Subject: cleaning robot for terminal floors

We run the cleaning in several airport terminals and want our own autonomous floor scrubber: a machine that wets, scrubs and dries hard floors by itself, among passengers. Night staff are scarce, and the daytime rounds are dull work. We expect to take 500 machines a year. It is a mid-priced product, so cost matters, but not above uptime.

It has to pass service doors of 1,000 mm, fit our goods lifts and go up on a van's tail lift. Please keep it within 900 mm wide, 1,400 mm long and 1,350 mm high, and below 230 kg without water. Floors are level, with door sills of up to 15 mm.

It should carry at least 50 litres of cleaning solution and have room for 35 litres of dirty water. We need three hours of cleaning on a charge, at 1 m/s or more. The floor must be left dry enough to walk on, in bends too. It must take the 508 mm disc brushes we already stock, which have three twist-lock lugs on a 96 mm circle.

It must stop for people and for stairs, and meet IEC 63327. If it stops in a walkway, one member of staff must be able to move it aside. The halls are between 10 and 30 °C.

The builder is an ordinary cleaning-machine maker with its own machining, fabrication, paint and assembly shops. It buys from moulders of plastics and rubber, foundries, forges, electronics assemblers, harness makers and the usual component dealers.

## Design

**What the floor asks for**

Full, the machine weighs about 200 kg plus 56 litres, so I size for 256 kg, or 2.5 kN. The users of power are the brush at 500 W, suction at 400 W, traction at about 250 W, and computer, sensors and pump at about 150 W. That makes 1.3 kW, and three hours take 3.9 kWh. At 35 Wh/kg, lead batteries would weigh 111 kg and bring the dry machine to about 280 kg, well over the limit. A lithium iron phosphate pack of 25.6 V and 173 Ah holds 4.4 kWh in 32 kg. I take that.

**One wheel that drives and steers**

Two driven rear wheels would need no steering head, but they need a second motor, servo drive, brake and safety encoder. In the same body width they would also stand half in the wet track of the brush. One steered drive wheel in front runs on floor that the machine hasn't wetted yet. At 90 degrees of steering, the machine turns about its rear axle.

The order along the machine is drive wheel, brush, rear axle, drying tool. The turning wheel's brake lever passes the brush deck's clamp band by about 5 mm. With the drying tool straight, the length over everything is 1,248 mm.

The bought hub wheel is 200 mm across and gives 30 N m, or 300 N at the floor, with 60 N m for short peaks. At 105 rpm it runs at 1.1 m/s. Turning it on the spot needs at most 0.8 × 1,260 N × 17.5 mm = 18 N m, if it carries half the weight. A 5 N m gear motor through 18 and 76 teeth gives 21 N m at 85 degrees a second; I rate the axis at 20.

The steering post runs in two 30206 taper roller bearings. A peak push of 600 N acts 285 mm below the lower one: 171 N m on a 30 mm post with a 17 mm bore is 72 MPa. A notch factor of 2.5 at the bearing's shoulder makes that 180 MPa, and C45 bears some 250 in lasting bending. A sideways skid at 0.8 × 1,260 N gives 121 MPa, against a yield of some 305. The lower bearing then sees about 7 kN, against a static rating of some 44 kN. The wheel's cables rise through the bore and twist there.

A three-wheeler can lean over its front corners. Two small sprung castors hang 12 mm off the floor and give 8 mm more, so the drive wheel keeps its load on a sill, and they carry after about 5 degrees of lean.

**Chassis**

The chassis is one 6 mm steel plate with folded flanges, laser cut and bent, which needs no tool of its own. The weak section is beside the deck opening, where sonar holes pierce the flanges. With all 2.5 kN at mid-span the moment there is 363 N m, and the stress about 66 MPa. Two cheeks tie the plate, the bumper plate and a cross member into a box round the steering head.

**Keeping a disc flat and a drying tool square**

A single arm of 192 mm would tilt the brush by 15 degrees when it lifts 50 mm. Four parallel links of that length keep it level. A self-locking 1,000 N actuator lifts the deck's 20 kg. When lowered, its bolt runs free in slots and the deck presses with about 200 N of its own weight. At a friction of 0.4 and a mean radius of 0.189 m this takes 15 N m, and the brush motor gives 20.

Behind the rear axle trails a curved squeegee, 792 mm wide over its guard rollers, for a track of 508 mm. Fixed to the chassis, it would be dragged sideways in bends. On a swing pin with a 258 mm arm, it wants to turn 34 degrees when the axle's centre runs on a radius of 0.55 m, so I allow 35 each way. A rigid lift would fight that swing. A lever and a wire rope, which starts within about 30 mm of the swing axis, lift it and go slack on the floor. The squeegee's knobs sit in open slots, so a snagged beam pulls off.

**Water in the walls**

A separate solution tank inside a skin costs room. With 14 mm for skin and gap, each flank loses 0.71 × 0.4 m × 14 mm = 4 litres, and the 56 litres fall to 48, under the target. So the outer body is the tank: a hollow polyethylene moulding, round a bay for battery and recovery tank. At 500 a year rotomoulding suits it, as its tools are cheap for this size. It asks for wide radii, even walls and slotted fixings, because lengths scatter by 1%.

Under a mean 2 kPa of water, a free 6 mm wall of 400 mm span would bulge some 10 mm. Eight welded stays tie the outer walls to the bay.

The recovery tank stands in the bay under a hinged lid. The blower can pull 13 kPa. Over the mouth of 350 × 230 mm and half the width of the seal's lip round it, that draws tank and lid together with 1.2 kN, so pegs and feet hold the tank down. A float ball shuts the air off before water reaches the blower. The suction, air and drain hoses have a 38 mm bore, and a stretch hose follows the squeegee.

Nose, front cover and skirts are thermoformed ABS, with one-sided tools. The wheel hubs, 1,000 a year, are injection moulded. Axles, spigots and bearing seats are turned. Motors, actuators, sensors, brush and castors are bought.

**Stopping for people and stairs**

With 0.1 s of delay and an estimated 450 N of grip on a wet floor, 256 kg stop from 1.1 m/s in 0.11 + 0.34 = 0.45 m; I plan for 480 mm. The safety lidar's field reaches 800 mm ahead. Two drop sensors look 30 degrees down and meet the floor 670 mm ahead of the drive wheel. A hollow rubber edge round the bumper is the last line, at creep speed.

Computer, safety relay and circuit boards sit in a gasketed box in the nose. A fan passing 20 m³/h carries off 65 W with a rise of 10 K. Harnesses run through the bay and under the chassis, where the plugs are sealed.

**Putting it together**

Chassis, wheels, steering head, deck and squeegee linkage come first, then the battery. The body is lowered over it and bolted from below. Blower, bulkhead with electronics, recovery tank, console, lid and covers follow. Brush and squeegee go on last and come off first in daily care. The price is the battery: to change it, console, tank and blower must come out.

**Check against the brief**

- Width 900: met, 792 mm. Length 1,400: met, 1,248 mm with the squeegee straight and about 1,300 mm with it swung. Height 1,350: met, 1,223 mm over the beacon with the lid shut.
- Dry mass 230 kg: met on an estimate of 200 kg; to be weighed.
- Solution 50 litres and dirty water 35: met on estimates of 56 and 40. The recovery tank can fill before the solution is used up.
- Three hours: not shown. Less the 8% left for moving by hand, the pack gives 4.07 kWh for an estimated 3.9, and ageing eats that margin. The mean draw is to be tested; unless it proves clearly lower, the pack must grow. At the pump's full 1.5 l/min the solution lasts only 37 minutes. Three hours without a stop need about 0.2 l/min, as the dirty side holds only 40 litres; whether so little cleans must be tried.
- Speed 1 m/s: met, 1.1 m/s.
- Sills of 15 mm: missed from rest; to be tested with a run-up. From rest, the rear wheels need 0.62 of their load as push. With half the weight on them that is 780 N, above the drive's 600 N peak. A stronger motor alone won't do, as wet grip ends near 450 N. Can your sills have ramps 150 mm long, where half the weight needs 1,260 N × 15/150 = 126 N?
- Stock brushes: met for the size and the 96 mm circle, on which the keyholes lie. They are drawn for lugs with necks 10 mm thick and 5.4 mm long, and 16 mm heads: do yours have these?
- Dry floor, in bends too: to be tested. Below a radius of about 0.53 m the squeegee meets its stop and is dragged sideways. At 0.71 m, or 45 degrees of steering, it covers the brush's outer edge by only about 10 mm. So with it down, the controller keeps the steering within 30 degrees, a radius of 1.23 m, where it reaches 1.59 m from the turn's centre and the brush 1.53 m; before a tighter turn the machine lifts the brush and dries its last track.
- People and stairs, IEC 63327: missed for a narrow pit, the rest to be tested. The drop sensors see two spots 640 mm apart, so a narrow pit between them is missed, and none looks behind. A third must watch the drive wheel's track, and what pit still hides between them be tested. Its place has to be worked out, as the lidar and its plugs fill the middle of the scanner window, and so have its inputs, as the safety relay's socket for these sensors has all 14 contacts in use. By itself the machine backs only 100 mm, over floor it has just crossed. The model below has neither this sensor nor the hand steering of the next point; both hold up its release, as do the sills.
- Moved aside by one person: met with power, by two force-sensing grips; missed with a dead pack. With the brake released by hand, it then rolls only the way its wheel points. That may not be aside, so the steering must also turn by hand, without power. On the spot this takes up to 18 N m at the fork, and more for the gear motor, which is driven backwards through 215 to 1. How a bar reaches the fork from the side, and whether the gear motor gives way, has to be worked out and tried.
- 10 to 30 °C: to be tested; the box should reach 40 °C.
- Mid-priced at 500 a year: the processes suit the number; not costed, so parts and assembly must be priced before release.
- Uptime: open. A full charge at 25 A takes 173/25 = 7 hours, and a new battery needs the strip-down above. Repair times and the lives of wearing parts have to be worked out.

One weakness the brief doesn't ask about: along a wall the squeegee's roller touches first, and a strip of about 140 mm stays unscrubbed.

design.py (build123d, millimetres) builds the pieces and their assembly, and ends with product, the parts list, where each made piece names the folder of its shop programs. Part 1 of 6:

FILE: design.py
"""Autonomous floor scrubber: one steered drive wheel, a 508 mm disc brush, a trailing squeegee.

x runs rearward from the bumper's face, y across, z up from the floor."""
import math
from functools import cache

from build123d import *


UP = (Align.CENTER, Align.CENTER, Align.MIN)
DOWN = (Align.CENTER, Align.CENTER, Align.MAX)
SIDES, HANDS = (-1, 1), ("left", "right")
X, Y, Z = Vector(1, 0, 0), Vector(0, 1, 0), Vector(0, 0, 1)
CLEAR = {3: 3.4, 4: 4.5, 5: 5.5, 6: 6.6, 8: 9, 10: 11}  # ISO 273 clearance holes


# ---------------------------------------------------------------- sketches and places
def rounded(corners, inset=0):
    """A face through corners (u, v) or (u, v, radius), its outline moved inward by inset."""
    points = [Vector(c[0], c[1]) for c in corners]
    hand = math.copysign(1, sum(a.cross(b).Z for a, b in zip(points, points[1:] + points[:1])))
    turns = []
    for k, point in enumerate(points):
        before, after = (point - points[k - 1]).normalized(), (points[(k + 1) % len(points)] - point).normalized()
        angle = math.atan2(before.cross(after).Z, before.dot(after))
        point += Z.cross(before + after).normalized() * (hand * inset / math.cos(angle / 2))
        radius = corners[k][2] - math.copysign(1, angle * hand) * inset if len(corners[k]) > 2 and corners[k][2] else 0
        if radius > 0:
            leg = radius * math.tan(abs(angle) / 2)
            turns.append([point - before * leg, point + (after - before).normalized() * (radius / math.cos(angle / 2) - radius), point + after * leg])
        else:
            turns.append([point])
    edges = []
    for turn, following in zip(turns, turns[1:] + turns[:1]):
        if len(turn) == 3:
            edges.append(Edge.make_three_point_arc(*turn))
        if (following[0] - turn[-1]).length > 1e-6:
            edges.append(Edge.make_line(turn[-1], following[0]))
    return Face(Wire(edges))


def oblong(u0, u1, v0, v1, radius=0):
    return [(u0, v0, radius), (u1, v0, radius), (u1, v1, radius), (u0, v1, radius)]


def both_sides(half):
    """The corners of a plan that is the same left and right."""
    return [(c[0], -c[1], *c[2:]) for c in half] + [c for c in half[::-1] if c[1]]


def side_plane(y):
    """Sketch plane with u = x and v = z; its normal is -y."""
    return Plane.XZ.offset(-y)


def cross_plane(x):
    """Sketch plane with u = y and v = z; its normal is +x."""
    return Plane.YZ.offset(x)


def level(z):
    return Plane.XY.offset(z)


def facing(origin, way, across=None):
    """A place whose z axis points the given way."""
    way = Vector(way).normalized()
    across = Vector(across) if across else (X if abs(way.Y) > 0.5 or abs(way.Z) > 0.999 else Y)
    return Plane(origin, (across - way * across.dot(way)).normalized(), way).location


def slope(degrees):
    """A direction in the side view, from rearward (0) over upward (90) to forward (180)."""
    return Vector(math.cos(math.radians(degrees)), 0, math.sin(math.radians(degrees)))


def spot(place, x=0, y=0, z=0):
    return (place * Pos(x, y, z)).position


def way_of(place, x=0, y=0, z=1):
    return spot(place, x, y, z) - place.position


def on_side(start, end, along, y=0):
    """A place on a stretch of a clockwise side view: z points out of the face, x across the machine."""
    a, b = Vector(start[0], y, start[1]), Vector(end[0], y, end[1])
    run = (b - a).normalized()
    return facing(a + run * along, run.cross(Y), Y)


def on_plan(start, end, along, z, side):
    """A place on a stretch of a half plan that runs from front to rear: z points out of the face, x along it."""
    a, b = Vector(start[0], side * start[1], z), Vector(end[0], side * end[1], z)
    run = (b - a).normalized()
    return facing(a + run * along, Z.cross(run) * side, run)


def ring(diameter, count, first=45):
    return [Rot(0, 0, first + 360 * k / count) * Pos(diameter / 2, 0) for k in range(count)]


def pair(span):
    return [Pos(side * span / 2, 0) for side in SIDES]


def grid(span_x, span_y):
    return [Pos(u * span_x / 2, v * span_y / 2) for u in SIDES for v in SIDES]


def each(places, pattern):
    return [place * step for place in places for step in pattern]


def lifted(places, height):
    return [place * Pos(0, 0, height) for place in places]


def behind(places, depth):
    """The same places on the far face of a wall, turned round."""
    return [place * Pos(0, 0, -depth) * Rot(180, 0, 0) for place in places]


def bent(points, thick, radius=None):
    """The section of a bent sheet: points run along one face, and the metal lies to their left."""
    radius, line = radius or thick, [Vector(*p) for p in points]
    runs = [(b - a).normalized() for a, b in zip(line, line[1:])]
    near, far = [], []
    for point, before, after in zip(line, runs[:1] + runs, runs + runs[-1:]):
        angle = math.atan2(before.cross(after).Z, before.dot(after))
        other = point + Z.cross(before + after).normalized() * (thick / math.cos(angle / 2))
        radii = (0, 0) if abs(angle) < 1e-6 else (radius + thick, radius) if angle > 0 else (radius, radius + thick)
        near.append((point.X, point.Y, radii[0]))
        far.append((other.X, other.Y, radii[1]))
    return rounded(near + far[::-1])


def chamfered(profile):
    """The points of a turned section whose corners are (radius, z) or (radius, z, chamfer)."""
    points, out = [Vector(c[0], c[1]) for c in profile], []
    for k, corner in enumerate(profile):
        near = (points[k - 1], points[(k + 1) % len(points)])
        out += [points[k] + (p - points[k]).normalized() * corner[2] for p in near] if any(corner[2:]) else [points[k]]
    return [(p.X, p.Y) for p in out]


def half_section(profile):
    return Plane.XZ * rounded(chamfered(profile))


# ---------------------------------------------------------------- features, used inside a BuildPart
def holes(places, diameter, depth=12):
    with Locations(*places):
        Cylinder(diameter / 2, 2 * depth, mode=Mode.SUBTRACT)


def slots(places, diameter, play, depth=12):
    """Each lets its screw move by play both ways along the place's x."""
    for place in places:
        extrude(place * rounded(oblong(-play - diameter / 2, play + diameter / 2, -diameter / 2, diameter / 2, diameter / 2)), depth, both=True, mode=Mode.SUBTRACT)


def shrink_slots(places, diameter, datum):
    """Slots for screws in a rotomoulding: they point at the datum, and take up the scatter of the way to it."""
    for place in places:
        ray = place.position - Vector(datum)
        slots([facing(place.position, way_of(place), ray)], diameter, math.ceil(ROTO_SCATTER * ray.length))


def disc(diameter, z0, z1, places=(Pos(),), mode=Mode.ADD):
    with Locations(*lifted(places, z0)):
        Cylinder(diameter / 2, z1 - z0, align=UP, mode=mode)


def slab(corners, z0, z1, mode=Mode.ADD):
    extrude(level(z0) * rounded(corners), z1 - z0, dir=Z, mode=mode)


def across(face, y0, y1, mode=Mode.ADD):
    """A side view (x, z) carried from y0 to y1."""
    extrude(side_plane(y0) * face, y1 - y0, dir=Y, mode=mode)


def lengthwise(face, x0, x1, mode=Mode.ADD):
    """A front view (y, z) carried from x0 to x1."""
    extrude(cross_plane(x0) * face, x1 - x0, dir=X, mode=mode)


def sharp_edges(part):
    faces = {}
    for face in part.faces():
        for edge in face.edges():
            faces.setdefault(edge, []).append(face)
    return [e for e, f in faces.items() if len(f) == 2 and f[0].normal_at(e @ 0.5).dot(f[1].normal_at(e @ 0.5)) < 0.999]


def flank_edges(part):
    return [e for f in part.faces().filter_by(GeomType.PLANE) if abs(f.normal_at().Y) > 0.98 for e in f.outer_wire().edges()]


# ---------------------------------------------------------------- sizes: body, lid and console
FLOOR_Z = 280  # top of the chassis, where the body stands
HALF = 288  # half the width at that height
FLANK_LEAN = 1  # the flanks lean in toward the top, degrees
SEAM_X = 290  # the body's front face
TOP_SLOPE = 7  # lid and tank rim rise to the rear, degrees


def half_at(z):
    return HALF - (z - FLOOR_Z) * math.tan(math.radians(FLANK_LEAN))


def rim_at(x, above=0):
    """A point of the side view on, or above, the seam under the lid."""
    return x, 1078 + (x - 366) * math.tan(math.radians(TOP_SLOPE)) + above


def flank(depth=0, lean=0):
    """Sketch plane (u = x, v = z) on the left flank, sunk by depth and leaning in by a further angle."""
    turn = math.radians(FLANK_LEAN + lean)
    up = Vector(0, math.sin(turn), math.cos(turn))
    return Plane(Vector(0, depth - HALF, FLOOR_Z) - up * FLOOR_Z, X, X.cross(up))


def on_flank(x, z, side, turn=0):
    return facing((x, side * half_at(z), z), (0, side, math.tan(math.radians(FLANK_LEAN))), slope(turn))


BODY_WALL, BODY_CORNER, BODY_EDGE = 6, 40, 10.5
REAR = [(932, 1240), (994, 782, 45), (942, 728, 20), (1008, 650, 45), (1024, 200)]  # the back, with its notch
CONSOLE_SEAM = [(720, 1240), (720, 1028, 60), (893, 836, 60), (1100, 836)]
LID_SEAM = [(SEAM_X, 1043), (*rim_at(366), 200), rim_at(720)]
SCOOP_RIM = [(345, 200), (450, 560, 400), (540, 662, 130), (1100, 790), (1100, 200)]
SCOOP_FLOOR = [(385, 200), (486, 537, 320), (562, 617, 95), (1100, 738), (1100, 200)]
SCOOP_DEPTH, SCOOP_LEAN = 6, 1.2
ARCH_RIM = [(590, 200), (684, 496, 95), (1120, 560), (1120, 200)]  # a second step, over the rear wheel
ARCH_FLOOR = [(630, 200), (713, 461, 65), (1120, 518), (1120, 200)]
PANEL_TOP = [(560, 150), (560, 428), (934, 428, 30), (952, 150)]  # the panel that stands in it
PANEL_FOOT = [(560, 150), (560, 452), (957, 452, 52), (976, 150)]
ARCH_DEPTH, PANEL_DEPTH = 8.5, 4
LEDGE_Z, BAY_REAR, BAY_LOW, BAY_HIGH, BAY_DRAFT = 600, 902, 170, 218, 10  # the bay inside the hollow walls
HOSE_Z, DRAIN_Y = 560, 124  # the hoses pass the rear wall
ROTO_SCATTER = 0.01  # by which the lengths of a rotomoulding vary
# A rotomoulder moulds its inserts in; here they are melted into blind bosses that form round pins of the mould
INSERT, KNURL = {4: (7, 12, 9), 5: (8, 14, 10), 6: (9, 16, 12), 8: (12, 20, 14)}, 0.08  # the hole's diameter and depth, the insert's length; its oversize
# Hinges and screen have close holes: their bosses are cored small and drilled to size in a jig. The stock a side takes up the moulding's scatter
JIG_STOCK, BODY_JIG_STOCK, DRILL_POINT = 1.5, 0.6, 118


def bay_half(x, half=BAY_HIGH):
    return half + BAY_DRAFT * (BAY_REAR - x) / (BAY_REAR - SEAM_X)


def on_bay(x, z, side):
    half = BAY_HIGH if z > LEDGE_Z else BAY_LOW
    return facing((x, side * bay_half(x, half), z), (-BAY_DRAFT / (BAY_REAR - SEAM_X), -side, 0), X)


def on_back(z, y):
    top, foot = REAR[:2] if z > REAR[1][1] else REAR[3:]
    return on_side(top, foot, math.dist(top[:2], foot[:2]) * (top[1] - z) / (top[1] - foot[1]), y)


# A groove stiffens each wall of the bay, and two cups its back. From their floors, welded stays hold the outer skin against the water
# They do the work of kiss-offs, and the mould's faces stay five walls apart
STAY_D, STAY_SPAN, STAY_PROUD = 22, 62, 4
GROOVE_Z, GROOVE_END, GROOVE_LEAN = 520, 800, math.radians(FLANK_LEAN + SCOOP_LEAN)
GROOVE_Y = HALF - SCOOP_DEPTH - BODY_WALL - (GROOVE_Z - FLOOR_Z) * math.tan(GROOVE_LEAN) - STAY_SPAN / math.cos(GROOVE_LEAN)
GROOVE = [(SEAM_X - 30, 42, 29), (GROOVE_END + 10, 36, 23)]  # x, and the half heights of its mouth and of its floor
CUP, CUPS = (23, 38, 70), [on_back(430, side * 85) * Pos(0, 0, -BODY_WALL - STAY_SPAN) * Rot(180, 0, 0) for side in SIDES]  # radii of floor and mouth, depth
STAYS = [facing((x, side * GROOVE_Y, GROOVE_Z), (0, -side, -math.tan(GROOVE_LEAN))) for side in SIDES for x in (510, 630, 750)] + CUPS

LID_WALL, LID_GAP, LID_HIGH, LID_CORNER = 5, 3, 56, 20
LID_TOP = [(240, 1062), (*rim_at(345, LID_HIGH), 90), rim_at(800, LID_HIGH)]
LID_UNDER = [(SEAM_X + 5, LID_SEAM[0][1] + LID_GAP + 2.3), (*rim_at(LID_SEAM[1][0], LID_GAP), LID_SEAM[1][2])]
LID_VENT_AT, LID_VENT = on_side(LID_UNDER[1], LID_UNDER[0], 55), 10  # the hollow lid breathes and drains at its low end, outside the seal
CAP_AT = on_side(LID_TOP[1], LID_TOP[2], 205) * Rot(0, 0, -90)
CAP_PLAN = [(-165, 70, 30), (-95, 160, 40), (115, 160, 40), (158, 115, 30)]
CAP_WALL, CAP_HIGH, CAP_TAPER = 3.2, 47, 22
CAP_HOLES, CAP_HOLE = each([Pos(10, 0)], grid(150, 344)), 9  # wide, for the lid's scatter
HINGES = [on_flank(*rim_at(x, LID_GAP / 2), 1, TOP_SLOPE) for x in (430, 545, 660)]
HINGE_HOLES, HINGE_LEAF, HINGE_RISE, HINGE_SINK, LID_OPEN = (36, 52), 7, 8, 12.8, 110
HINGES_ON_LID, HINGES_ON_BODY = (each(HINGES, grid(*HINGE_HOLES)[row::2]) for row in (0, 1))
LID_AXIS = Axis(spot(HINGES[0], z=HINGE_RISE), way_of(HINGES[0], -1, 0, 0))

CONSOLE_WALL, CONSOLE_TOP, CONSOLE_HALF = 5, 1180, 276
NECK_SIDE, NECK_HALF = [(900, 1116), (1020, 1134), (1122, 1032), (968, 848), (900, 900)], 96
SCREEN_AT = facing((1087, 0, 1108), slope(45), Y)
SCREEN_CASE, SCREEN_CUT, SCREEN_BEZEL = (300, 216, 68), (232, 152), (270, 186)
GASKET, SQUEEZED = 3, 2  # foam, as cut and as fitted
SCREEN_HOLES = each([SCREEN_AT], grid(254, 130))
GRIPS, GRIP_SPAN = [SCREEN_AT * facing((side * SCREEN_CASE[0] / 2, 0, -SCREEN_CASE[2] / 2), X * side) for side in SIDES], 150
GRIP_STEM = Pos(-46, 0)  # its socket
SIDE_PAD = ((202, 46), 18, 6, 6)  # the raised surround of each side camera
SIDE_CAMERAS = [facing((864, side * (CONSOLE_HALF + SIDE_PAD[2]), 946), Y * side, slope(-44)) for side in SIDES]
SIDE_SLOT, SIDE_CORNER, SIDE_SPAN = (163, 37), 12, 180
SIDE_EYES = [facing((778, side * CONSOLE_HALF, 1064), Y * side) for side in SIDES]
CONSOLE_HATCH, HATCH_CUT = facing(on_side(CONSOLE_SEAM[2], CONSOLE_SEAM[1], 136).position, slope(226), Y), (390, 196)
CONSOLE_DRAINS = [on_back(CONSOLE_SEAM[-1][1] + CONSOLE_WALL + 4.5, side * 165) for side in SIDES]  # at its floor, 25 under the hatch's lip
BEACON_AT = Pos(882, -190, CONSOLE_TOP)
REAR_STOP_AT, KEY_AT, SOCKET_AT, SPEAKER_AT = on_back(1040, 195), on_back(970, 195), on_back(930, -165), on_back(1050, -175)
STRAPS, STRAP_SPAN = [on_back(836, side * 205) * Rot(0, 0, 90) for side in SIDES], 50
TIE_Z, TIE_SPAN = 1070, 28
TIES_ON_BODY = [on_bay(696, TIE_Z, side) for side in SIDES]
TIE_X = 720
TIES_ON_CONSOLE = [facing((TIE_X, side * 195, z), -X) for side in SIDES for z in (TIE_Z, TIE_Z + TIE_SPAN)]
LANYARD_X = 699
LANYARD_EYES = [facing((LANYARD_X, 140, rim_at(LANYARD_X, LID_GAP)[1]), slope(270 + TOP_SLOPE), Y), facing((TIE_X, 110, TIE_Z + TIE_SPAN / 2), -X, -Z)]  # on the lid, on the console
DRAIN_CLIP_AT, LEVEL_CLIP_AT, LEVEL_BOSS_AT = on_back(880, DRAIN_Y), on_back(615, -100), on_back(312, -100)
FILLER_AT, FILLER_HOLE = on_side(REAR[2], REAR[3], 54, -190), 50
OUTLET_AT = facing((962, -180, FLOOR_Z), -Z)
BODY_BOLTS = [facing((x, side * y, FLOOR_Z), -Z) for x, y in ((320, 240), (700, 235), (925, 228)) for side in SIDES]
BULKHEAD_BOLTS = [facing((SEAM_X, side * 250, z), -X) for z in (380, 680, 980) for side in SIDES]
BODY_DATUM, BULKHEAD_DATUM = ((a.position + b.position) / 2 for a, b in (BODY_BOLTS[:2], BULKHEAD_BOLTS[2:4]))
SHELF_SCREWS = [Pos(800, side * 195, LEDGE_Z) for side in SIDES]
CLEAN_FLOAT_AT, FLOAT_HOLE = on_bay(520, 330, 1), 22

TANK_WALL, TANK_HALF, TANK_REAR, TANK_GAP = 7, 212, 690, 14
TANK_SIDE = [(305, LEDGE_Z, 16), (305, 1045, 16), (*rim_at(385, -TANK_GAP), 40), (*rim_at(TANK_REAR, -TANK_GAP), 16), (TANK_REAR, LEDGE_Z, 16)]
TANK_RIBS = (730, 825, 1000)  # three beads stiffen the walls against the vacuum
RIB_SECTION = [(-1, 38), (4, 27), (14, 17), (18, 8)]  # depth and half height
SUMP_X, SUMP_Z = 497, 570  # the floor is dished between the ledges: it is stiff, and drains to its middle
SUMP_SIDE = [(330, 640), (330, LEDGE_Z + 1), (SUMP_X - 30, SUMP_Z), (SUMP_X + 30, SUMP_Z), (665, LEDGE_Z + 1), (665, 640)]
SUMP_FRONT = [(-200, 640), (-200, LEDGE_Z), (-176, LEDGE_Z, 12), (-146, SUMP_Z, 16), (146, SUMP_Z, 16), (176, LEDGE_Z, 12), (200, LEDGE_Z), (200, 640)]
TANK_MOUTH_AT, TANK_MOUTH = on_side(TANK_SIDE[2], TANK_SIDE[3], 150), (350, 230)
LID_DISH = (TANK_MOUTH_AT * Pos(0, 0, (TANK_GAP + LID_GAP) * math.cos(math.radians(TOP_SLOPE))) * Rot(180, 0, 0), (170, 50), 20, 24, 80)  # stiffens the lid inside the mouth
# The lid seal's lip: its width at root and tip, outward reach and nip. Free, it stands 8 higher, and it lies down 8 lower: tank and body differ by 7 at most
SEAL_LIP = (7, 2, 23, 0.4)
# Two pegs on the bulkhead enter notches in the tank's front corners, and two feet are screwed to the ledges: they locate it, and hold it down against 1.2 kN of vacuum
PEG_D, PEG_IN, PEG_THREAD = 18, 16, 16
TANK_PEGS = [facing((SEAM_X, side * 182, 650), X) for side in SIDES]
PEG_LONG = TANK_SIDE[0][0] - SEAM_X + PEG_IN
TANK_PEG = [(0, 0), (PEG_D / 2, 0, 2), (PEG_D / 2, PEG_LONG, 0.5), (0, PEG_LONG)]
PEG_NOTCH = (PEG_D + 2, PEG_IN + 6, 2.5)  # height, depth, play to the side
TANK_FOOT, TANK_FOOT_THICK = (32, 28, 58), 3  # length, width, height
TANK_FEET = [Pos(TANK_REAR, side * 195, LEDGE_Z) for side in SIDES]
FOOT_ON_TANK, FOOT_ON_LEDGE = facing((0, 0, 45), X), Pos(20, 0) * Rot(0, 0, 90)
PORT_Z, BLOWER_Y = 930, -110
TANK_PORTS = [facing((TANK_REAR, y, z), X) for y, z in ((0, PORT_Z), (BLOWER_Y, PORT_Z), (DRAIN_Y, 644))]  # inlet, air outlet, drain
DIRTY_FLOAT_AT, BASKET_PIN_AT = facing((TANK_REAR, 80, 880), X), facing((TANK_REAR, 40, PORT_Z + 15), X)

# ---------------------------------------------------------------- sizes: nose and base covers
COVER_WALL, COVER_DRAFT = 4, 2
NOSE_REAR, NOSE_FOOT = 285, 323
NOSE_SIDE = [(49, 250), (78, 955, 90), (270, 1098, 200), (400, 1130), (400, 250)]
NOSE_FACE, NOSE_BEVEL = 222, 26  # half the front's width; the bevel's angle
CHIN_PLAN, CHIN_Z, CHIN_SLOPE = [(10, 208, 30), (84, 274), (200, 268)], 405, 23
SPINE_SIDE = [(120, 930), (57, 944, 12), (77, 1002, 14), (258, 1108, 60), (400, 1136), (400, 930)]
BEAK_SIDE = [(104, 750), (13, 851, 11), (120, 872), (140, 750)]
RIB_SIDE = [(95, 462), (45, 488, 20), (64, 835), (125, 835), (125, 462)]
POD_AT = on_side(SPINE_SIDE[2], SPINE_SIDE[3], 108) * Rot(0, 0, -90)
POD_SIDE, POD_WALL = [(-5, -20), (16, 68, 11), (98, 4, 20), (108, -20)], 3
POD_CAMERA = on_side(POD_SIDE[0], POD_SIDE[1], 51)
POD_HATCH_AT, POD_HATCH = POD_AT * Pos(38, 0), (64, 124)  # the top camera is fitted and plugged through it, from inside the nose
BROW_AT, BROW_PANEL = on_side(*NOSE_SIDE[:2], 655), ((150, 24), 5, 2.5, 2.5)  # the sunk panel under the upper camera
NOSE_CAMERAS = [on_side(BEAK_SIDE[0], BEAK_SIDE[1], 98), on_side(SPINE_SIDE[1], SPINE_SIDE[2], 31)]
CAMERAS = [*NOSE_CAMERAS, POD_AT * POD_CAMERA]
CAMERA_WINDOW, CAMERA_SPAN = (62, 19), 100
FRONT_STOP_AT = on_side(SPINE_SIDE[2], SPINE_SIDE[3], 76)
STRIP_AT = on_side(RIB_SIDE[1], RIB_SIDE[2], 148)
LIDAR_WINDOW_AT, LIDAR_WINDOW = facing((CHIN_PLAN[0][0], 0, 369), -X), (160, 60)


def on_cover(x, z, side, lean=FLANK_LEAN):
    """A place on the drafted flank of the nose or of the front cover."""
    draft = math.tan(math.radians(COVER_DRAFT))
    return facing((x, side * ((half_at(z) if lean else HALF) - (SEAM_X - x) * draft), z), (-draft, side, math.tan(math.radians(lean))), X)


NOSE_SCREWS = [on_cover(264, z, side) for z in (440, 690, 930) for side in SIDES]
COVER_PLAN = [(8, 208, 30), (88, on_cover(88, 0, 1, 0).position.Y, 35), (360, on_cover(360, 0, 1, 0).position.Y)]
COVER_FOOT, COVER_TOP, COVER_REAR = 63, 304, 288
COVER_ARCH = [(208, 30), (217, 122, 100), (250, 218, 40), (320, 221), (320, 30)]
COVER_THROAT = oblong(74, 330, -185, 185, 20)
POST_Y = 160
COVER_SCREWS = [facing((COVER_PLAN[0][0], side * POST_Y, z), -X) for z in (90, 255) for side in SIDES]
SKIRT_WALL, SKIRT_HALF, SKIRT_STEP, SKIRT_TOP, SKIRT_END = 3, 280, 3, 277, 258
SKIRT_PLAN = [(240, 200), (250, HALF - 1), (365, HALF - 1, 60), (405, SKIRT_HALF + SKIRT_STEP, 60), (606, SKIRT_HALF + SKIRT_STEP, 60), (640, SKIRT_HALF, 60),
              (1019, SKIRT_HALF, 40), (1024, 200)]
SKIRT_EDGE = [(270, 220), (640, 217, 90), (716, 146, 8), (762, 215, 85), (1040, 217), (1040, 100), (270, 100)]
SKIRT_SCREWS = [facing((x, side * SKIRT_HALF, 246), Y * side) for side in SIDES for x in (440, 700, 945)]
STEM_HOLE = 16  # sonar heads, lamps and side eyes sit in rubber collars
FRONT_SONARS = [place for side in SIDES for place in (facing((COVER_PLAN[0][0], side * 110, 236), -X), on_plan(*COVER_PLAN[:2], 71, 238, side), on_cover(197, 242, side, 0))]
SKIRT_SONARS = [facing((x, side * (SKIRT_HALF + step), 242), Y * side) for side in SIDES for x, step in ((541, SKIRT_STEP), (828, 0))]
FRONT_LAMPS = [on_plan(*COVER_PLAN[:2], 50, 169, side) for side in SIDES]
SKIRT_LAMPS = [facing((906, side * SKIRT_HALF, 242), Y * side) for side in SIDES]

# ---------------------------------------------------------------- sizes: chassis and wheels
PLATE, CHASSIS_THICK = 5, 6
UNDER_Z = FLOOR_Z - CHASSIS_THICK
RAIL_Y, RAIL_Z, RAIL_X = SKIRT_HALF - SKIRT_WALL, 224, (150, 962)  # the chassis' side flanges
CHASSIS_PLAN = [(14, 200, 10), (84, 261, 10), (982, 261, 10), (1000, 240, 5)]
TAIL_X = 1016  # its rear flange
REAR_SONARS = [facing((TAIL_X, side * 208, 242), X) for side in SIDES]  # they look over the squeegee
DECK_OPENING = oblong(330, 565, -70, 70, 20)
CROSS_X, CROSS_THICK = 269, 10  # the cross member behind the steering head
BUMPER_Z = 52
CROSS_WAYS = [facing((CROSS_X, side * 215, 251), X) for side in SIDES]  # for the sensor cables
DRIVER_HOLE, PIN_DRIVER_HOLE = 16, 10  # a straight driver reaches the front tie saddles and the upper deck pins through these
BUMPER_PLAN = [(10, 207, 28), (89, 279, 33), (206, 283, 8)]
BUMPER_DRAINS = [Pos(x, side * y) for x, y in ((100, 135), (180, 228)) for side in SIDES]
# The safety edge stands 30 before the plate and 28 before the cover. It switches after 4 and gives 16 more; from the creep the laden machine stops in 13.
EDGE_PROUD, EDGE_CHAMBER = 30, (7, 27, 5.5)  # the chamber: from, to, half height
BUMPER_POST = (40, 5, UNDER_Z - BUMPER_Z - PLATE)  # square tube: size, wall, length
BUMPER_POSTS = [Pos(COVER_PLAN[0][0] + COVER_WALL + BUMPER_POST[0] / 2, side * POST_Y, BUMPER_Z + PLATE) for side in SIDES]
CHEEK_Y = 253  # two plates tie bumper, chassis and cross member into one box round the steering head
CHEEK_SIDE = [(96, BUMPER_Z + PLATE), (202, BUMPER_Z + PLATE), (212, 128, 100), (246, 228, 15), (CROSS_X, 228), (CROSS_X, UNDER_Z), (96, UNDER_Z)]
# The tip castors swivel, hang 12 above the floor and give 8 more on a spring of 20 to 40 N: on a 15 mm sill or at the foot of a ramp the drive wheel keeps its load.
# They carry only when the machine has leant 5 degrees, a third of the way to tipping.
TIP_CLEAR, TIP_TRAVEL, TIP_TRAIL, TIP_WELL = 12, 8, 10, 56
CASTOR_D, CASTOR_DROP = 40, 26
TIP_GUIDE, TIP_COLLAR, TIP_BARREL = 36, 4, 66
TIP_CASTORS = [Pos(62, side * 205, TIP_CLEAR + CASTOR_D / 2 + CASTOR_DROP) for side in SIDES]
TIP_SEATS = lifted(TIP_CASTORS, TIP_TRAVEL + TIP_COLLAR)
POST_CORNER = BUMPER_POSTS[1].position + Vector(1, 1) * BUMPER_POST[0] / 2
CASTOR_SHELF = [(20, POST_CORNER.Y), (POST_CORNER.X, POST_CORNER.Y, 3), (POST_CORNER.X, 150), (76, 150, 5), (130, 225, 10),
                (130, CHEEK_Y - CHASSIS_THICK / 2), (96, CHEEK_Y - CHASSIS_THICK / 2), (20, 204, 10)]  # from post to cheek
EDGE_LEAD = Pos(32, 105)

WHEEL_D, WHEEL_WIDE, AXLE_X, WHEEL_INSIDE = 200, 46, 830, 244
AXLE_Z, HANGER_Y, HANGER_THICK = WHEEL_D / 2, 210, 8
AXLE_BEAM = (50, 5, 2 * HANGER_Y)
BEAM_Z = AXLE_Z + AXLE_BEAM[0] / 2
WHEELS = [facing((AXLE_X, side * WHEEL_INSIDE, AXLE_Z), Y * side) for side in SIDES]
HANGERS = [facing((AXLE_X, side * HANGER_Y, AXLE_Z), Y * side, -X * side) for side in SIDES]
WHEEL_BEARING, WHEEL_SEATS = (20, 28.6, 47, 14), (1, 24)  # 6204: bore, inner ring, outside, width; where the two sit
RIM_R, HUB_SEAT = 87, (WHEEL_BEARING[2] - 0.08) / 2  # the bearings are pressed in
HUB_ROOT = 2  # half the wall: the radius where the web meets boss and rim
HUB_SECTION = [(HUB_SEAT, 0), (27, 0), (27.4, 34, HUB_ROOT), (62, 34), (78, 42), (82.8, 42, HUB_ROOT), (83.6, 0), (RIM_R - 0.4, 0), (RIM_R, 23), (RIM_R - 0.4, WHEEL_WIDE), (77, WHEEL_WIDE),
               (61, 38), (27.4, 38, HUB_ROOT), (27.2, 44), (HUB_SEAT, 44), (HUB_SEAT, 24), (21.3, 24), (21.5, 15), (HUB_SEAT, 15)]
TYRE_SECTION = [(RIM_R - 0.4, 0), (WHEEL_D / 2, 1, 7), (WHEEL_D / 2, WHEEL_WIDE - 1, 7), (RIM_R - 0.4, WHEEL_WIDE), (RIM_R, 23)]
STUB_ROOT = HANGER_Y + HANGER_THICK - WHEEL_INSIDE
STUB = [(0, STUB_ROOT - 7), (10.9, STUB_ROOT - 7, 0.5), (10.9, STUB_ROOT), (13.5, STUB_ROOT), (13.5, 1, 0.5), (9.99, 1), (9.99, 37.5, 1), (0, 37.5)]
STUB_THREAD = 18
WHEEL_SPACER = [(10.1, 0, 0.3), (13.5, 0, 0.3), (13.5, 9, 0.3), (10.1, 9, 0.3)]

# ---------------------------------------------------------------- sizes: steering and drive
STEER_X, STEER_RANGE = 120, 90
STEER_AT = Pos(STEER_X, 0, 0)
DRIVE_AT = facing((STEER_X, 0, AXLE_Z), Y)
DRIVE_WIDE, DRIVE_AXLE, DRIVE_FLATS = 70, 16, 12
FORK_THICK, FORK_HALF, FORK_LONG, CROWN_Z = 8, 46, 96, 240
MODULE, GEAR_TEETH, PINION_TEETH, BACKLASH = 2, 76, 18, 0.1
GEAR_Z, GEAR_WIDE, PINION_WIDE = 248, 16, 18
TAPER = (30, 62, 17.25)  # 30206
TAPER_BACKS = (293.25, 327)  # the outer rings' thick ends
HOUSING_FOOT, HOUSING_TOP, POST_TOP = 266, 343, 368
NUT_Z, ENCODER_Z = TAPER_BACKS[1] + TAPER[2], 355
CONE_SEAT = (TAPER[0] + 0.03) / 2  # the lower cone is pressed on; the upper one slides, so that the nut can set the bearings
POST = [(8.5, CROWN_Z - 4, 2), (12.4, CROWN_Z - 4, 0.5), (12.4, CROWN_Z), (39.5, CROWN_Z, 0.5), (39.5, GEAR_Z, 0.5), (20.98, GEAR_Z), (20.98, 263, 0.5), (20, 263),
        (20, TAPER_BACKS[0] - TAPER[2], 1), (CONE_SEAT, TAPER_BACKS[0] - TAPER[2]), (CONE_SEAT, TAPER_BACKS[0]), (15, TAPER_BACKS[0] + 2), (15, ENCODER_Z, 1),
        (12.49, ENCODER_Z), (12.49, POST_TOP, 0.5), (8.5, POST_TOP, 2)]
POST_THREAD = (NUT_Z - 1, ENCODER_Z)  # M30 x 1.5 for a KM6 nut
CUP_SEAT = (TAPER[1] - 0.06) / 2
HOUSING = [(CUP_SEAT, HOUSING_FOOT, 1), (54, HOUSING_FOOT, 0.5), (54, UNDER_Z, 0.5), (38, UNDER_Z), (38, HOUSING_TOP, 1), (CUP_SEAT, HOUSING_TOP, 1),
           (CUP_SEAT, TAPER_BACKS[1]), (27.5, TAPER_BACKS[1]), (27.5, TAPER_BACKS[0]), (CUP_SEAT, TAPER_BACKS[0])]
GEAR_BLANK = [(21, 0, 0.5), (MODULE * (GEAR_TEETH / 2 + 1), 0), (MODULE * (GEAR_TEETH / 2 + 1), GEAR_WIDE), (21, GEAR_WIDE, 0.5)]
PINION_BLANK = [(6, 0, 0.5), (MODULE * (PINION_TEETH / 2 + 1), 0), (MODULE * (PINION_TEETH / 2 + 1), PINION_WIDE), (14, PINION_WIDE), (14, 28, 0.5), (6, 28, 0.5)]
PINION_SCREW = facing((14, 0, 23), X)
FORK_SCREWS, HOUSING_SCREWS, STEER_MOTOR_SCREWS = ring(62, 4), ring(92, 4), ring(44, 4)
MOTOR_BEARING = -360 * 11 / GEAR_TEETH  # the pinion stands eleven teeth to the left of straight behind
STEER_MOTOR_AT = STEER_AT * Rot(0, 0, MOTOR_BEARING) * Pos(MODULE * (GEAR_TEETH + PINION_TEETH) / 2, 0)
STOP_CIRCLE = 128
STOP_PIN = ring(STOP_CIRCLE, 1, 180)
STOP_SCREWS = [STEER_AT * ring(STOP_CIRCLE, 1, side * 75)[0] for side in SIDES]
GUARD, GUARD_THICK = (88, 106, 31), 1.5  # each half of the tray round the gears: half its length, its width, its depth
GUARDS = each([STEER_AT * Pos(0, 0, UNDER_Z)], ring(0, 2, 0))
GUARD_HOLES = behind(each([Pos(0, GUARD[1] + 11)], pair(90)), GUARD_THICK)
GUARD_SCREWS = each(GUARDS, GUARD_HOLES)
READER_AT = facing((STEER_X + 42, 0, ENCODER_Z + 5), -X)
READER_FEET = [Pos(STEER_X + 68, side * 10, FLOOR_Z) for side in SIDES]
READER_PLAY = 2.5  # the bracket slides up to a 0.5 mm feeler between head and ring, and is then tightened

# ---------------------------------------------------------------- sizes: scrub deck
DECK_X, DECK_RAISED, PAN_R, PAN_TOP, PAN_FOOT, PAN_THICK, PAN_CORNER = 495, 50, 258, 148, 88, 2, 18
DECK_AT = Pos(DECK_X, 0, 0)
BRUSH_D, BRUSH_TOP, BRISTLES = 508, 103, 35
SPLASH_THICK, SPLASH_HIGH, SPLASH_BACK, SPLASH_WRAP = 3, 51, 16, 359.8
SPLASH_R = PAN_R - 0.6  # its band presses it on the pan
BRUSH_SCREWS, HUB_SCREWS, BRUSH_LUGS, LUG_TWIST = ring(100, 4), ring(44, 3, 60), ring(96, 3, 0), 25
LUG_PLAY = 0.4  # between the lugs' heads and the drive plate, whose stock varies by 0.25
BRUSH_HUB = [(10, 0, 0.5), (29.5, 0, 0.5), (29.5, 32, 1), (10, 32, 0.5)]
CATCH_SCREW = Pos(46, -30)
KEYWAY = (6, 12.8)  # DIN 6885 for a 20 mm shaft: width, and depth from the axis
NOZZLE_R, NOZZLE_HOLE, PAN_BORE = 84, 12.5, 50
BRUSH_MOTOR_AT = Pos(DECK_X, 0, PAN_TOP + PLATE)
LINK_THICK, LINK_WIDE, LINK_STAND, PIVOT_HOLE = 8, 26, 1.4, 8.2
DECK_LINK, DECK_RISE, DECK_CHEEK, DECK_PIVOT_Z = 192, 28, 85, (200, 255)
HANGER_X = DECK_X - math.sqrt(DECK_LINK ** 2 - DECK_RISE ** 2)
ACTUATOR_SHUT, STROKE, EYE = 180, 75, 24
LIFT_X, CLEVIS_PIN, CLEVIS_HALF = 400, 27, 17.5
FLOAT_SLOT, FLOAT_SLEEVE = (25, 65), (14, 7)  # ends of the slot in which the deck floats; diameter and length of the sleeves that run in it
LIFT_LOW = PAN_TOP + PLATE + FLOAT_SLOT[1]
LIFT_HIGH = LIFT_LOW + ACTUATOR_SHUT
BRIDGE_Z = LIFT_HIGH + CLEVIS_PIN
DECK_ACTUATOR_AT = facing((LIFT_X, 0, LIFT_HIGH), -Z, X)
CLEVIS_AT, CLEVIS_PIN_AT = facing((LIFT_X, 0, BRIDGE_Z), -Z, -X), facing((LIFT_X, CLEVIS_HALF - PLATE, LIFT_HIGH), -Y)
LIFT_CHEEKS = [facing((LIFT_X, side * (EYE / 2 + 1), PAN_TOP + PLATE), Y * side, -X * side) for side in SIDES]
EYE_FACES = [facing((LIFT_X, side * EYE / 2, LIFT_LOW), Y * side) for side in SIDES]
BRIDGE_SCREWS = each([Pos(LIFT_X, 0, FLOOR_Z)], grid(28, 228))


def pivots(x, half, heights, run):
    """Link pivots on both cheeks, the lower pair first: z points outward, x along the link."""
    return [facing((x, side * half, z), Y * side, run) for z in heights for side in SIDES]


DECK_RUN = Vector(DECK_X - HANGER_X, 0, DECK_RISE)
HANGER_PIVOTS = pivots(HANGER_X, DECK_CHEEK, [z - DECK_RISE for z in DECK_PIVOT_Z], DECK_RUN)
DECK_PIVOTS = pivots(DECK_X, DECK_CHEEK, DECK_PIVOT_Z, DECK_RUN)

# ---------------------------------------------------------------- sizes: squeegee
SQUEEGEE_RAISED, SQUEEGEE_X = 60, 1144
BLADE_Z = SQUEEGEE_RAISED - 4  # the blades reach below the castors, so that they curl on the floor
SWING_X, SWING_RANGE = 886, 35
SWING_AT = Pos(SWING_X, 0, BEAM_Z)
BLOCK = (AXLE_X + AXLE_BEAM[0] / 2 - SWING_X, 14, 15, 21)  # front, rear, half width, half height
SWING_WEB, SWING_GAP = 22, 22.5
STOP_BAR_X, STOP_BAR_THICK = SWING_WEB + PLATE, 8  # its tips meet the axle beam at the ends of the swing, on a lever of 90
STOP_BAR_HALF = (STOP_BAR_X * math.cos(math.radians(SWING_RANGE)) - BLOCK[0]) / math.sin(math.radians(SWING_RANGE))
YOKE_X = SWING_X + STOP_BAR_X + STOP_BAR_THICK
TRAIL_LINK, TRAIL_RISE, TRAIL_CHEEK, YOKE_PIVOT_X, YOKE_PIVOT_Z = 135, SQUEEGEE_RAISED / 2, 38, 945, (118, 153)
CARRIER_X = YOKE_PIVOT_X + math.sqrt(TRAIL_LINK ** 2 - TRAIL_RISE ** 2)
TRAIL_RUN = Vector(CARRIER_X - YOKE_PIVOT_X, 0, TRAIL_RISE)
TRAIL_UP, TRAIL_DOWN = (math.degrees(math.asin(rise / TRAIL_LINK)) for rise in (TRAIL_RISE, BLADE_Z - TRAIL_RISE))  # the links, raised and where the blades touch
YOKE_PIVOTS = pivots(YOKE_PIVOT_X, TRAIL_CHEEK, YOKE_PIVOT_Z, TRAIL_RUN)
CARRIER_PIVOTS = pivots(CARRIER_X, TRAIL_CHEEK, [z + TRAIL_RISE for z in YOKE_PIVOT_Z], TRAIL_RUN)
ROOF_Z, ROOF_THICK = SQUEEGEE_RAISED + 53, 8
CARRIER_Z = ROOF_Z + ROOF_THICK
WALL_HIGH, BLADE_HIGH, STRAP_HIGH, BLADE_SCREW_Z = 31, 52, 25, SQUEEGEE_RAISED + 35
STRAP_EDGE = 0.5  # the straps are handled at each change of blades: flat bar with rounded edges
REAR_ARC, FRONT_ARC = (800, 57), (1270, 34.8)  # radius and sweep of the suction channel's two faces
REAR_CENTRE, FRONT_CENTRE = SQUEEGEE_X + 21 - REAR_ARC[0], SQUEEGEE_X - 21 - FRONT_ARC[0]
BLADE_SCREWS = (-0.44, -0.22, 0, 0.22, 0.44)  # as parts of the sweep
BLADE_NOTCHES, NOTCH = (-0.33, -0.2, -0.07, 0.07, 0.2, 0.33), (6, 16)
BLADE_PACK = PLATE + 3 + 2  # wall, blade and strap
STRIPS = {  # inside radius, thickness, sweep, height, its foot above the floor
    "rear wall": (REAR_ARC[0], PLATE, REAR_ARC[1], WALL_HIGH, ROOF_Z - WALL_HIGH), "front wall": (FRONT_ARC[0] - PLATE, PLATE, FRONT_ARC[1], WALL_HIGH, ROOF_Z - WALL_HIGH),
    "rear blade": (REAR_ARC[0] + PLATE, 3, REAR_ARC[1], BLADE_HIGH, BLADE_Z), "front blade": (FRONT_ARC[0] - PLATE - 3, 3, FRONT_ARC[1], BLADE_HIGH, BLADE_Z),
    "rear strap": (REAR_ARC[0] + PLATE + 3, 2, REAR_ARC[1], STRAP_HIGH, BLADE_SCREW_Z - STRAP_HIGH / 2), "front strap": (FRONT_ARC[0] - BLADE_PACK, 2, FRONT_ARC[1], STRAP_HIGH, BLADE_SCREW_Z - STRAP_HIGH / 2)}
STRIP_PLACES = {name: [Pos(REAR_CENTRE if "rear" in name else FRONT_CENTRE, 0, size[4])] for name, size in STRIPS.items()}
REAR_BLADE_SCREWS = [Pos(REAR_CENTRE, 0) * Rot(0, 0, k * REAR_ARC[1]) * facing((REAR_ARC[0] + BLADE_PACK, 0, BLADE_SCREW_Z), X) for k in BLADE_SCREWS]
FRONT_BLADE_SCREWS = [Pos(FRONT_CENTRE, 0) * Rot(0, 0, k * FRONT_ARC[1]) * facing((FRONT_ARC[0] - BLADE_PACK, 0, BLADE_SCREW_Z), -X) for k in BLADE_SCREWS]
KNOBS = [Pos(SQUEEGEE_X - 2, side * 70, CARRIER_Z + PLATE) for side in SIDES]
SQUEEGEE_CASTORS = [Pos(1208, side * 185, SQUEEGEE_RAISED + 46) for side in SIDES]
ROLLERS = [Pos(1036, side * 364, CARRIER_Z) for side in SIDES]
ROLLER = [(5.1, 0, 0.3), (32, 0, 2), (32, 16, 2), (10, 16, 0.5), (10, 9.5), (5.1, 9.5)]
SUCTION_SPIGOT = [(15.5, -4, 0.3), (17.4, -4, 0.3), (17.4, 0), (19.3, 0), (19.3, 45, 1), (15.5, 45, 0.5)]  # for a 38 mm hose
SQUEEGEE_CUFF_AT, CUFF_LONG = Pos(SQUEEGEE_X, 0, CARRIER_Z + 12), 48
ANCHOR_NECK = 10
AXLE_ANCHORS = [facing((AXLE_X, side * 110, AXLE_Z), -Z) for side in SIDES]
CARRIER_ANCHORS = [Pos(1112, side * 105, CARRIER_Z + PLATE) for side in SIDES]
ROPE_ANCHOR = Pos(CARRIER_X, 0, CARRIER_Z + PLATE)
EYE_BOLT = (12, 20, 16)  # inside and outside of the ring, length of the shank: the closed rings keep the slack rope
SPRING_ENDS = [(spot(a, z=ANCHOR_NECK), spot(b, z=ANCHOR_NECK)) for a, b in zip(AXLE_ANCHORS, CARRIER_ANCHORS)]
LEVER_ROPE, LEVER_ROD, LEVER_TIP = 120, 150, 190
LEVER_PIVOT = facing((SWING_X, LEVER_ROPE, UNDER_Z - 14), -Z, (-STROKE / 2, -math.sqrt(LEVER_ROD ** 2 - STROKE ** 2 / 4), 0))
LEVER_SWEEP = 2 * math.degrees(math.asin(STROKE / 2 / LEVER_ROD))
LEVER_FACE = LEVER_PIVOT * Pos(0, 0, LINK_STAND + LINK_THICK)
LEVER_ANCHOR, LEVER_PIN, LEVER_GLIDE = (LEVER_FACE * Pos(along, 0) for along in (LEVER_ROPE, LEVER_ROD, LEVER_TIP))
TAIL_PIN = Pos(-ACTUATOR_SHUT, 0) * LEVER_PIN
TAIL_ACTUATOR_AT = facing(spot(TAIL_PIN, z=EYE / 2 + 0.5), X, Y)
PIVOT_POSTS = {name: [(4, 0), (10.5, 0, 0.5), (10.5, UNDER_Z - place.position.Z, 0.5), (4, UNDER_Z - place.position.Z)] for name, place in (("lever", LEVER_PIVOT), ("actuator", TAIL_PIN))}

# ---------------------------------------------------------------- sizes: water and air
HOSE_BORE, HOSE_D = 38, 44
BARB, CLAMPED = 1.04, 0.6  # a hose tail over the hose's bore; what a clip takes off the hose's diameter
COLLAR_WALL = 2
TANK_SPIGOT = [(15.5, -30, 0.5), (19, -30, 1), (19, 0), (26.5, 0), (26.5, 4, 0.5), (19.3, 4), (19.3, 42, 1.5), (15.5, 42, 0.5)]
FILLER_NECK = [(21, -8, 0.5), (25, -8, 1), (25, 0), (31, 0), (31, 78, 2), (26, 78, 1), (26, 12), (21, 5)]
FILLER_THREAD = (62, 3, 52, 78)  # diameter, pitch, from, to
PIPE_D, PIPE_STAND = 16.66, 3  # ISO 7 pipe thread 3/8. Each taper goes in with PTFE tape, seals on its flanks short of its shoulder, and is turned on until it points right
OUTLET_BOSS = [(PIPE_D / 2, -6), (12, -6, 0.5), (12, 0), (19, 0), (19, 10, 1), (PIPE_D / 2, 10)]
BALL_VALVE_AT, LEVEL_ELBOW_AT = lifted([OUTLET_AT, LEVEL_BOSS_AT], OUTLET_BOSS[-1][1] + PIPE_STAND)
STRAINER_AT = BALL_VALVE_AT * Pos(0, 0, 56 + PIPE_STAND)
PUMP_AT, VALVE_AT = facing((628, -180, UNDER_Z), -Z), facing((465, -140, UNDER_Z), -Z)
PUMP_FEET, VALVE_FEET = pair(84), each([Rot(0, 0, 90)], pair(44))
PUMP_SCREWS, VALVE_SCREWS = each([PUMP_AT], PUMP_FEET), each([VALVE_AT], VALVE_FEET)
NOZZLE_AT = Pos(DECK_X + NOZZLE_R, 0, PAN_TOP)
BASKET_AT, BASKET = Pos(TANK_REAR - TANK_WALL, 0, PORT_Z), (140, 60, -62, 32)  # length, half width, floor and rim from the inlet's axis
CAGE_AXIS, CAGE = Pos(0, 0, -96) * Rot(-90, 0, 0), (-90, 5, 42)  # floor, seat and top of the shut-off, from the outlet's axis
FLOAT_BALL, CAGE_SEAT = 50, 36  # the ball shuts with the water at 905: over the float switch, under the ports
BALL_SUNK = math.sqrt(FLOAT_BALL ** 2 - CAGE_SEAT ** 2) / 2
BALL_AT, BALL_RISE = TANK_PORTS[1] * CAGE_AXIS * Pos(0, 0, CAGE[0] + BALL_SUNK), CAGE[1] - CAGE[0] - 2 * BALL_SUNK
SHELF_THICK, BUFFER, BUFFER_THREAD = 3, 20, 6
BLOWER_X = 800
BLOWER_AT = Pos(BLOWER_X, BLOWER_Y, LEDGE_Z + SHELF_THICK + BUFFER)
BLOWER_FEET, HORN = ring(124, 3, 0), Pos(-68, 72, 125)
BLOWER_MOUNTS = lifted(each([BLOWER_AT], BLOWER_FEET), -BUFFER)
HOSE_START, CLIP_RISE = TANK_REAR + 8, 31

SUCTION_PATH = [(HOSE_START, 0, PORT_Z), (BLOWER_X, 0, PORT_Z), (BLOWER_X, 0, HOSE_Z), (1056, 0, HOSE_Z), (1056, 0, 470)]
AIR_PATH = [(HOSE_START, BLOWER_Y, PORT_Z), (BLOWER_X, BLOWER_Y, PORT_Z), spot(BLOWER_AT, z=196)]
DRAIN_PATH = [spot(TANK_PORTS[2], z=8), spot(TANK_PORTS[2], z=75), (835, DRAIN_Y, HOSE_Z),
              spot(DRAIN_CLIP_AT, 0, (HOSE_Z - spot(DRAIN_CLIP_AT, z=CLIP_RISE).Z) / way_of(DRAIN_CLIP_AT, 0, 1, 0).Z, CLIP_RISE), spot(DRAIN_CLIP_AT, 0, 40, CLIP_RISE)]
LEVEL_PATH = [spot(LEVEL_BOSS_AT, 0, 14, CLIP_RISE), spot(LEVEL_CLIP_AT, 0, 130, CLIP_RISE)]
EXHAUST_BORE, EXHAUST_D, SILENCER_LONG = 32, 38, 95
EXHAUST_AT = behind([BLOWER_AT * HORN], SILENCER_LONG + 2)[0]  # the damp air goes down behind the battery, and leaves under the chassis, ahead of the squeegee
EXHAUST_PATH = [EXHAUST_AT.position, spot(EXHAUST_AT, z=93), *((881, -120, z) for z in (spot(EXHAUST_AT, z=93).Z, UNDER_Z - 30))]
COUPLING_AT = facing(SUCTION_PATH[-1], -Z)
HOSE_CLAMPS = lifted(TANK_PORTS, 20) + [BLOWER_AT * Pos(0, 0, 204)] + lifted(TANK_PORTS[1:], -26)

# ---------------------------------------------------------------- sizes: supply and electronics
BATTERY, TRAY_THICK = (260, 320, 230), 2
BATTERY_AT = Pos(730, 0, FLOOR_Z + TRAY_THICK)
BATTERY_STUDS = [Pos(-105, y, BATTERY[2] + 4) for y in (-125, 125)]
TRAY_HOLES = grid(BATTERY[0] + 56, 120)
TRAY_SCREWS = each([BATTERY_AT * Pos(0, 0, TRAY_THICK)], TRAY_HOLES)
BULKHEAD_THICK, BULKHEAD_Z = 3, (335, 1025)
BULKHEAD_X = SEAM_X - BULKHEAD_THICK


def on_bulkhead(y, z):
    return facing((BULKHEAD_X, y, z), -X, -Y)


BOX, BOX_THICK, BOX_LIP = (400, 450, 104), 2, 22
BOX_AT = on_bulkhead(0, 720) * Pos(0, 0, BUFFER + BOX_THICK)
BOX_FEET = grid(360, 410)
BOX_CORNERS = [corner * Rot(0, 0, turn) for corner, turn in zip(grid(*BOX[:2]), (180, 90, 270, 0))]
BOX_LID_HOLES = grid(BOX[0] + 30, 280) + each([Rot(0, 0, 90)], pair(BOX[1] + 30))
GROMMET_HOLE, CLINCH_HOLE = 28, {4: 5.4, 5: 6.4}
BOX_GROMMETS = {"supply": Pos(130, -170), "loads": Pos(40, -170), "console": Pos(-115, -170), "drive": facing((-150, -BOX[1] / 2, 62), Y), "base": facing((-60, -BOX[1] / 2, 62), Y),
                "nose": facing((-40, BOX[1] / 2, 50), -Y), "plus": facing((172, -BOX[1] / 2, 34), Y)}
BATTERY_GROMMET = on_bulkhead(-58, 470)
FLOOR_GROMMETS = [Pos(550, -102, FLOOR_Z), Pos(235, 115, FLOOR_Z)]
VOLTS = 25.6
LINK_NETS = "GND BRUSH_I BLOWER_I BRUSH BLOWER PUMP VALVE TAIL_A TAIL_B DECK_A DECK_B STEER_A STEER_B GND".split()
CONTROL_PLUGS = {plug: nets.split() for plug, nets in {
    "J5": "CANH CANL GND", "J6": "+24A GND CANH CANL", "J7": "+24A GND RESET SAFE", "J8": "+5V GND CLOCK DATA", "J9": "+12_LEFT GND LIN_LEFT", "J10": "+12_RIGHT GND LIN_RIGHT",
    "J11": "CLEAN GND DIRTY GND", "J12": "+24A STRIP", "J13": "+24A BEACON", "J14": "+24A GND", "J16": "+24A GND CANH CANL",
    "J17": "+3V3 GND PUSH_LEFT +3V3 GND PUSH_RIGHT", "J18": "+24A GND"}.items()}
STANDOFF_HIGH, BOARD_THICK, BOARD_CORNER = 10, 1.6, 3
POWER_BOARD, CONTROL_BOARD = (190, 130), (150, 110)
POWER_HOLES, CONTROL_HOLES = grid(180, 120) + each([Rot(0, 0, 90)], pair(120)), grid(140, 100)
POWER_AT, CONTROL_AT = Pos(88, -50, STANDOFF_HIGH - BOX_THICK), Pos(-108, -50, STANDOFF_HIGH - BOX_THICK)
BOARD_POSTS = each([POWER_AT], POWER_HOLES) + each([CONTROL_AT], CONTROL_HOLES)
POWER_TERMINALS, TERMINAL_BLOCK, TERMINAL_THREAD, LUG_THICK = [Pos(72, -42), Pos(40, -42)], (10, 10, 6.5), 6, 2  # plus and minus, on the power board
TERMINAL_PINS = [Pos(u, v) for u in (-4.43, 0, 4.43) for v in (-4.43, 0, 4.43)]
# A fan in the box's lid draws hall air from the scanner slot up a duct, and blows it over the power board and the computer to a filter in the far corner.
# 20 m3/h carry the 65 W off with a rise of 10 K: 35 C inside, in a hall at 25.
FAN, FAN_THICK, FAN_BORE, FAN_HOLES = 80, 25, 76, grid(71.5, 71.5)
FAN_AT, VENT_AT, VENT_THICK = Pos(154, -60), Pos(-135, 150), 8
DUCT, DUCT_SHEET, DUCT_FLANGE, DUCT_MOUTH = (82, 36), 1, 13, -370  # inside width and depth; the mouth, on the lid's y
FOOT = 3
UNITS = {  # length, width, height; two feet on the long axis
    "computer": ((140, 90, 50), BOX_AT * Pos(-35, 72)), "converter": ((70, 44, 28), BOX_AT * Pos(105, 110) * Rot(0, 0, 90)), "relay": ((110, 40, 45), BOX_AT * Pos(162, 110) * Rot(0, 0, 90)),
    "drive": ((110, 90, 42), on_bulkhead(112, 395)), "modem": ((80, 44, 24), on_bulkhead(-135, 998)),
    "fuse": ((76, 32, 18), on_bulkhead(-110, 410) * Rot(0, 0, 90)), "contactor": ((64, 50, 52), on_bulkhead(-175, 410) * Rot(0, 0, 90))}


def unit_feet(*names):
    return [p for name in names for p in each([UNITS[name][1]], pair(UNITS[name][0][0] + 14))]


SHELF_Z = 452
LIDAR_AT = facing((76, 0, 360), -X, -Y)
LIDAR_SCREWS = each([LIDAR_AT], grid(44, 36))
# The lidar stands on the chassis, 3 before the steering housing. Its scan plane is levelled by peeling the four shims: 0.1 degree a layer, 1.5 degrees either way.
LIDAR_SHEET, LIDAR_SHIM = 3, 1
LIDAR_FEET = each([Pos(43, 0, FLOOR_Z)], grid(30, 190))
# The drop sensors look out of the scanner window, 30 degrees down: they meet the floor 670 ahead of the drive wheel and 320 from the middle, 30 outside the rear tyres.
# From 1.1 m/s the laden machine stops in 480: 0.1 s of delay, then 450 N of grip on a wet floor.
DROP_TILT, DROP_SPLAY, DROP_CASE, DROP_SHEET = 30, 24, (20, 44, 40), 2
DROP_SENSORS = [Pos(28, side * 62, 366) * Rot(0, 0, -side * DROP_SPLAY) * facing((0, 0, 0), slope(180 + DROP_TILT), Y * side) for side in SIDES]
DROP_HOLES = [facing((DROP_CASE[0] / 2, v, -DROP_CASE[2] / 2), X) for v in (-12, 12)]
DROP_SCREWS = each(DROP_SENSORS, DROP_HOLES)
CABLE_ARM_SCREWS = each([on_bulkhead(0, SHELF_Z - 30)], pair(44))
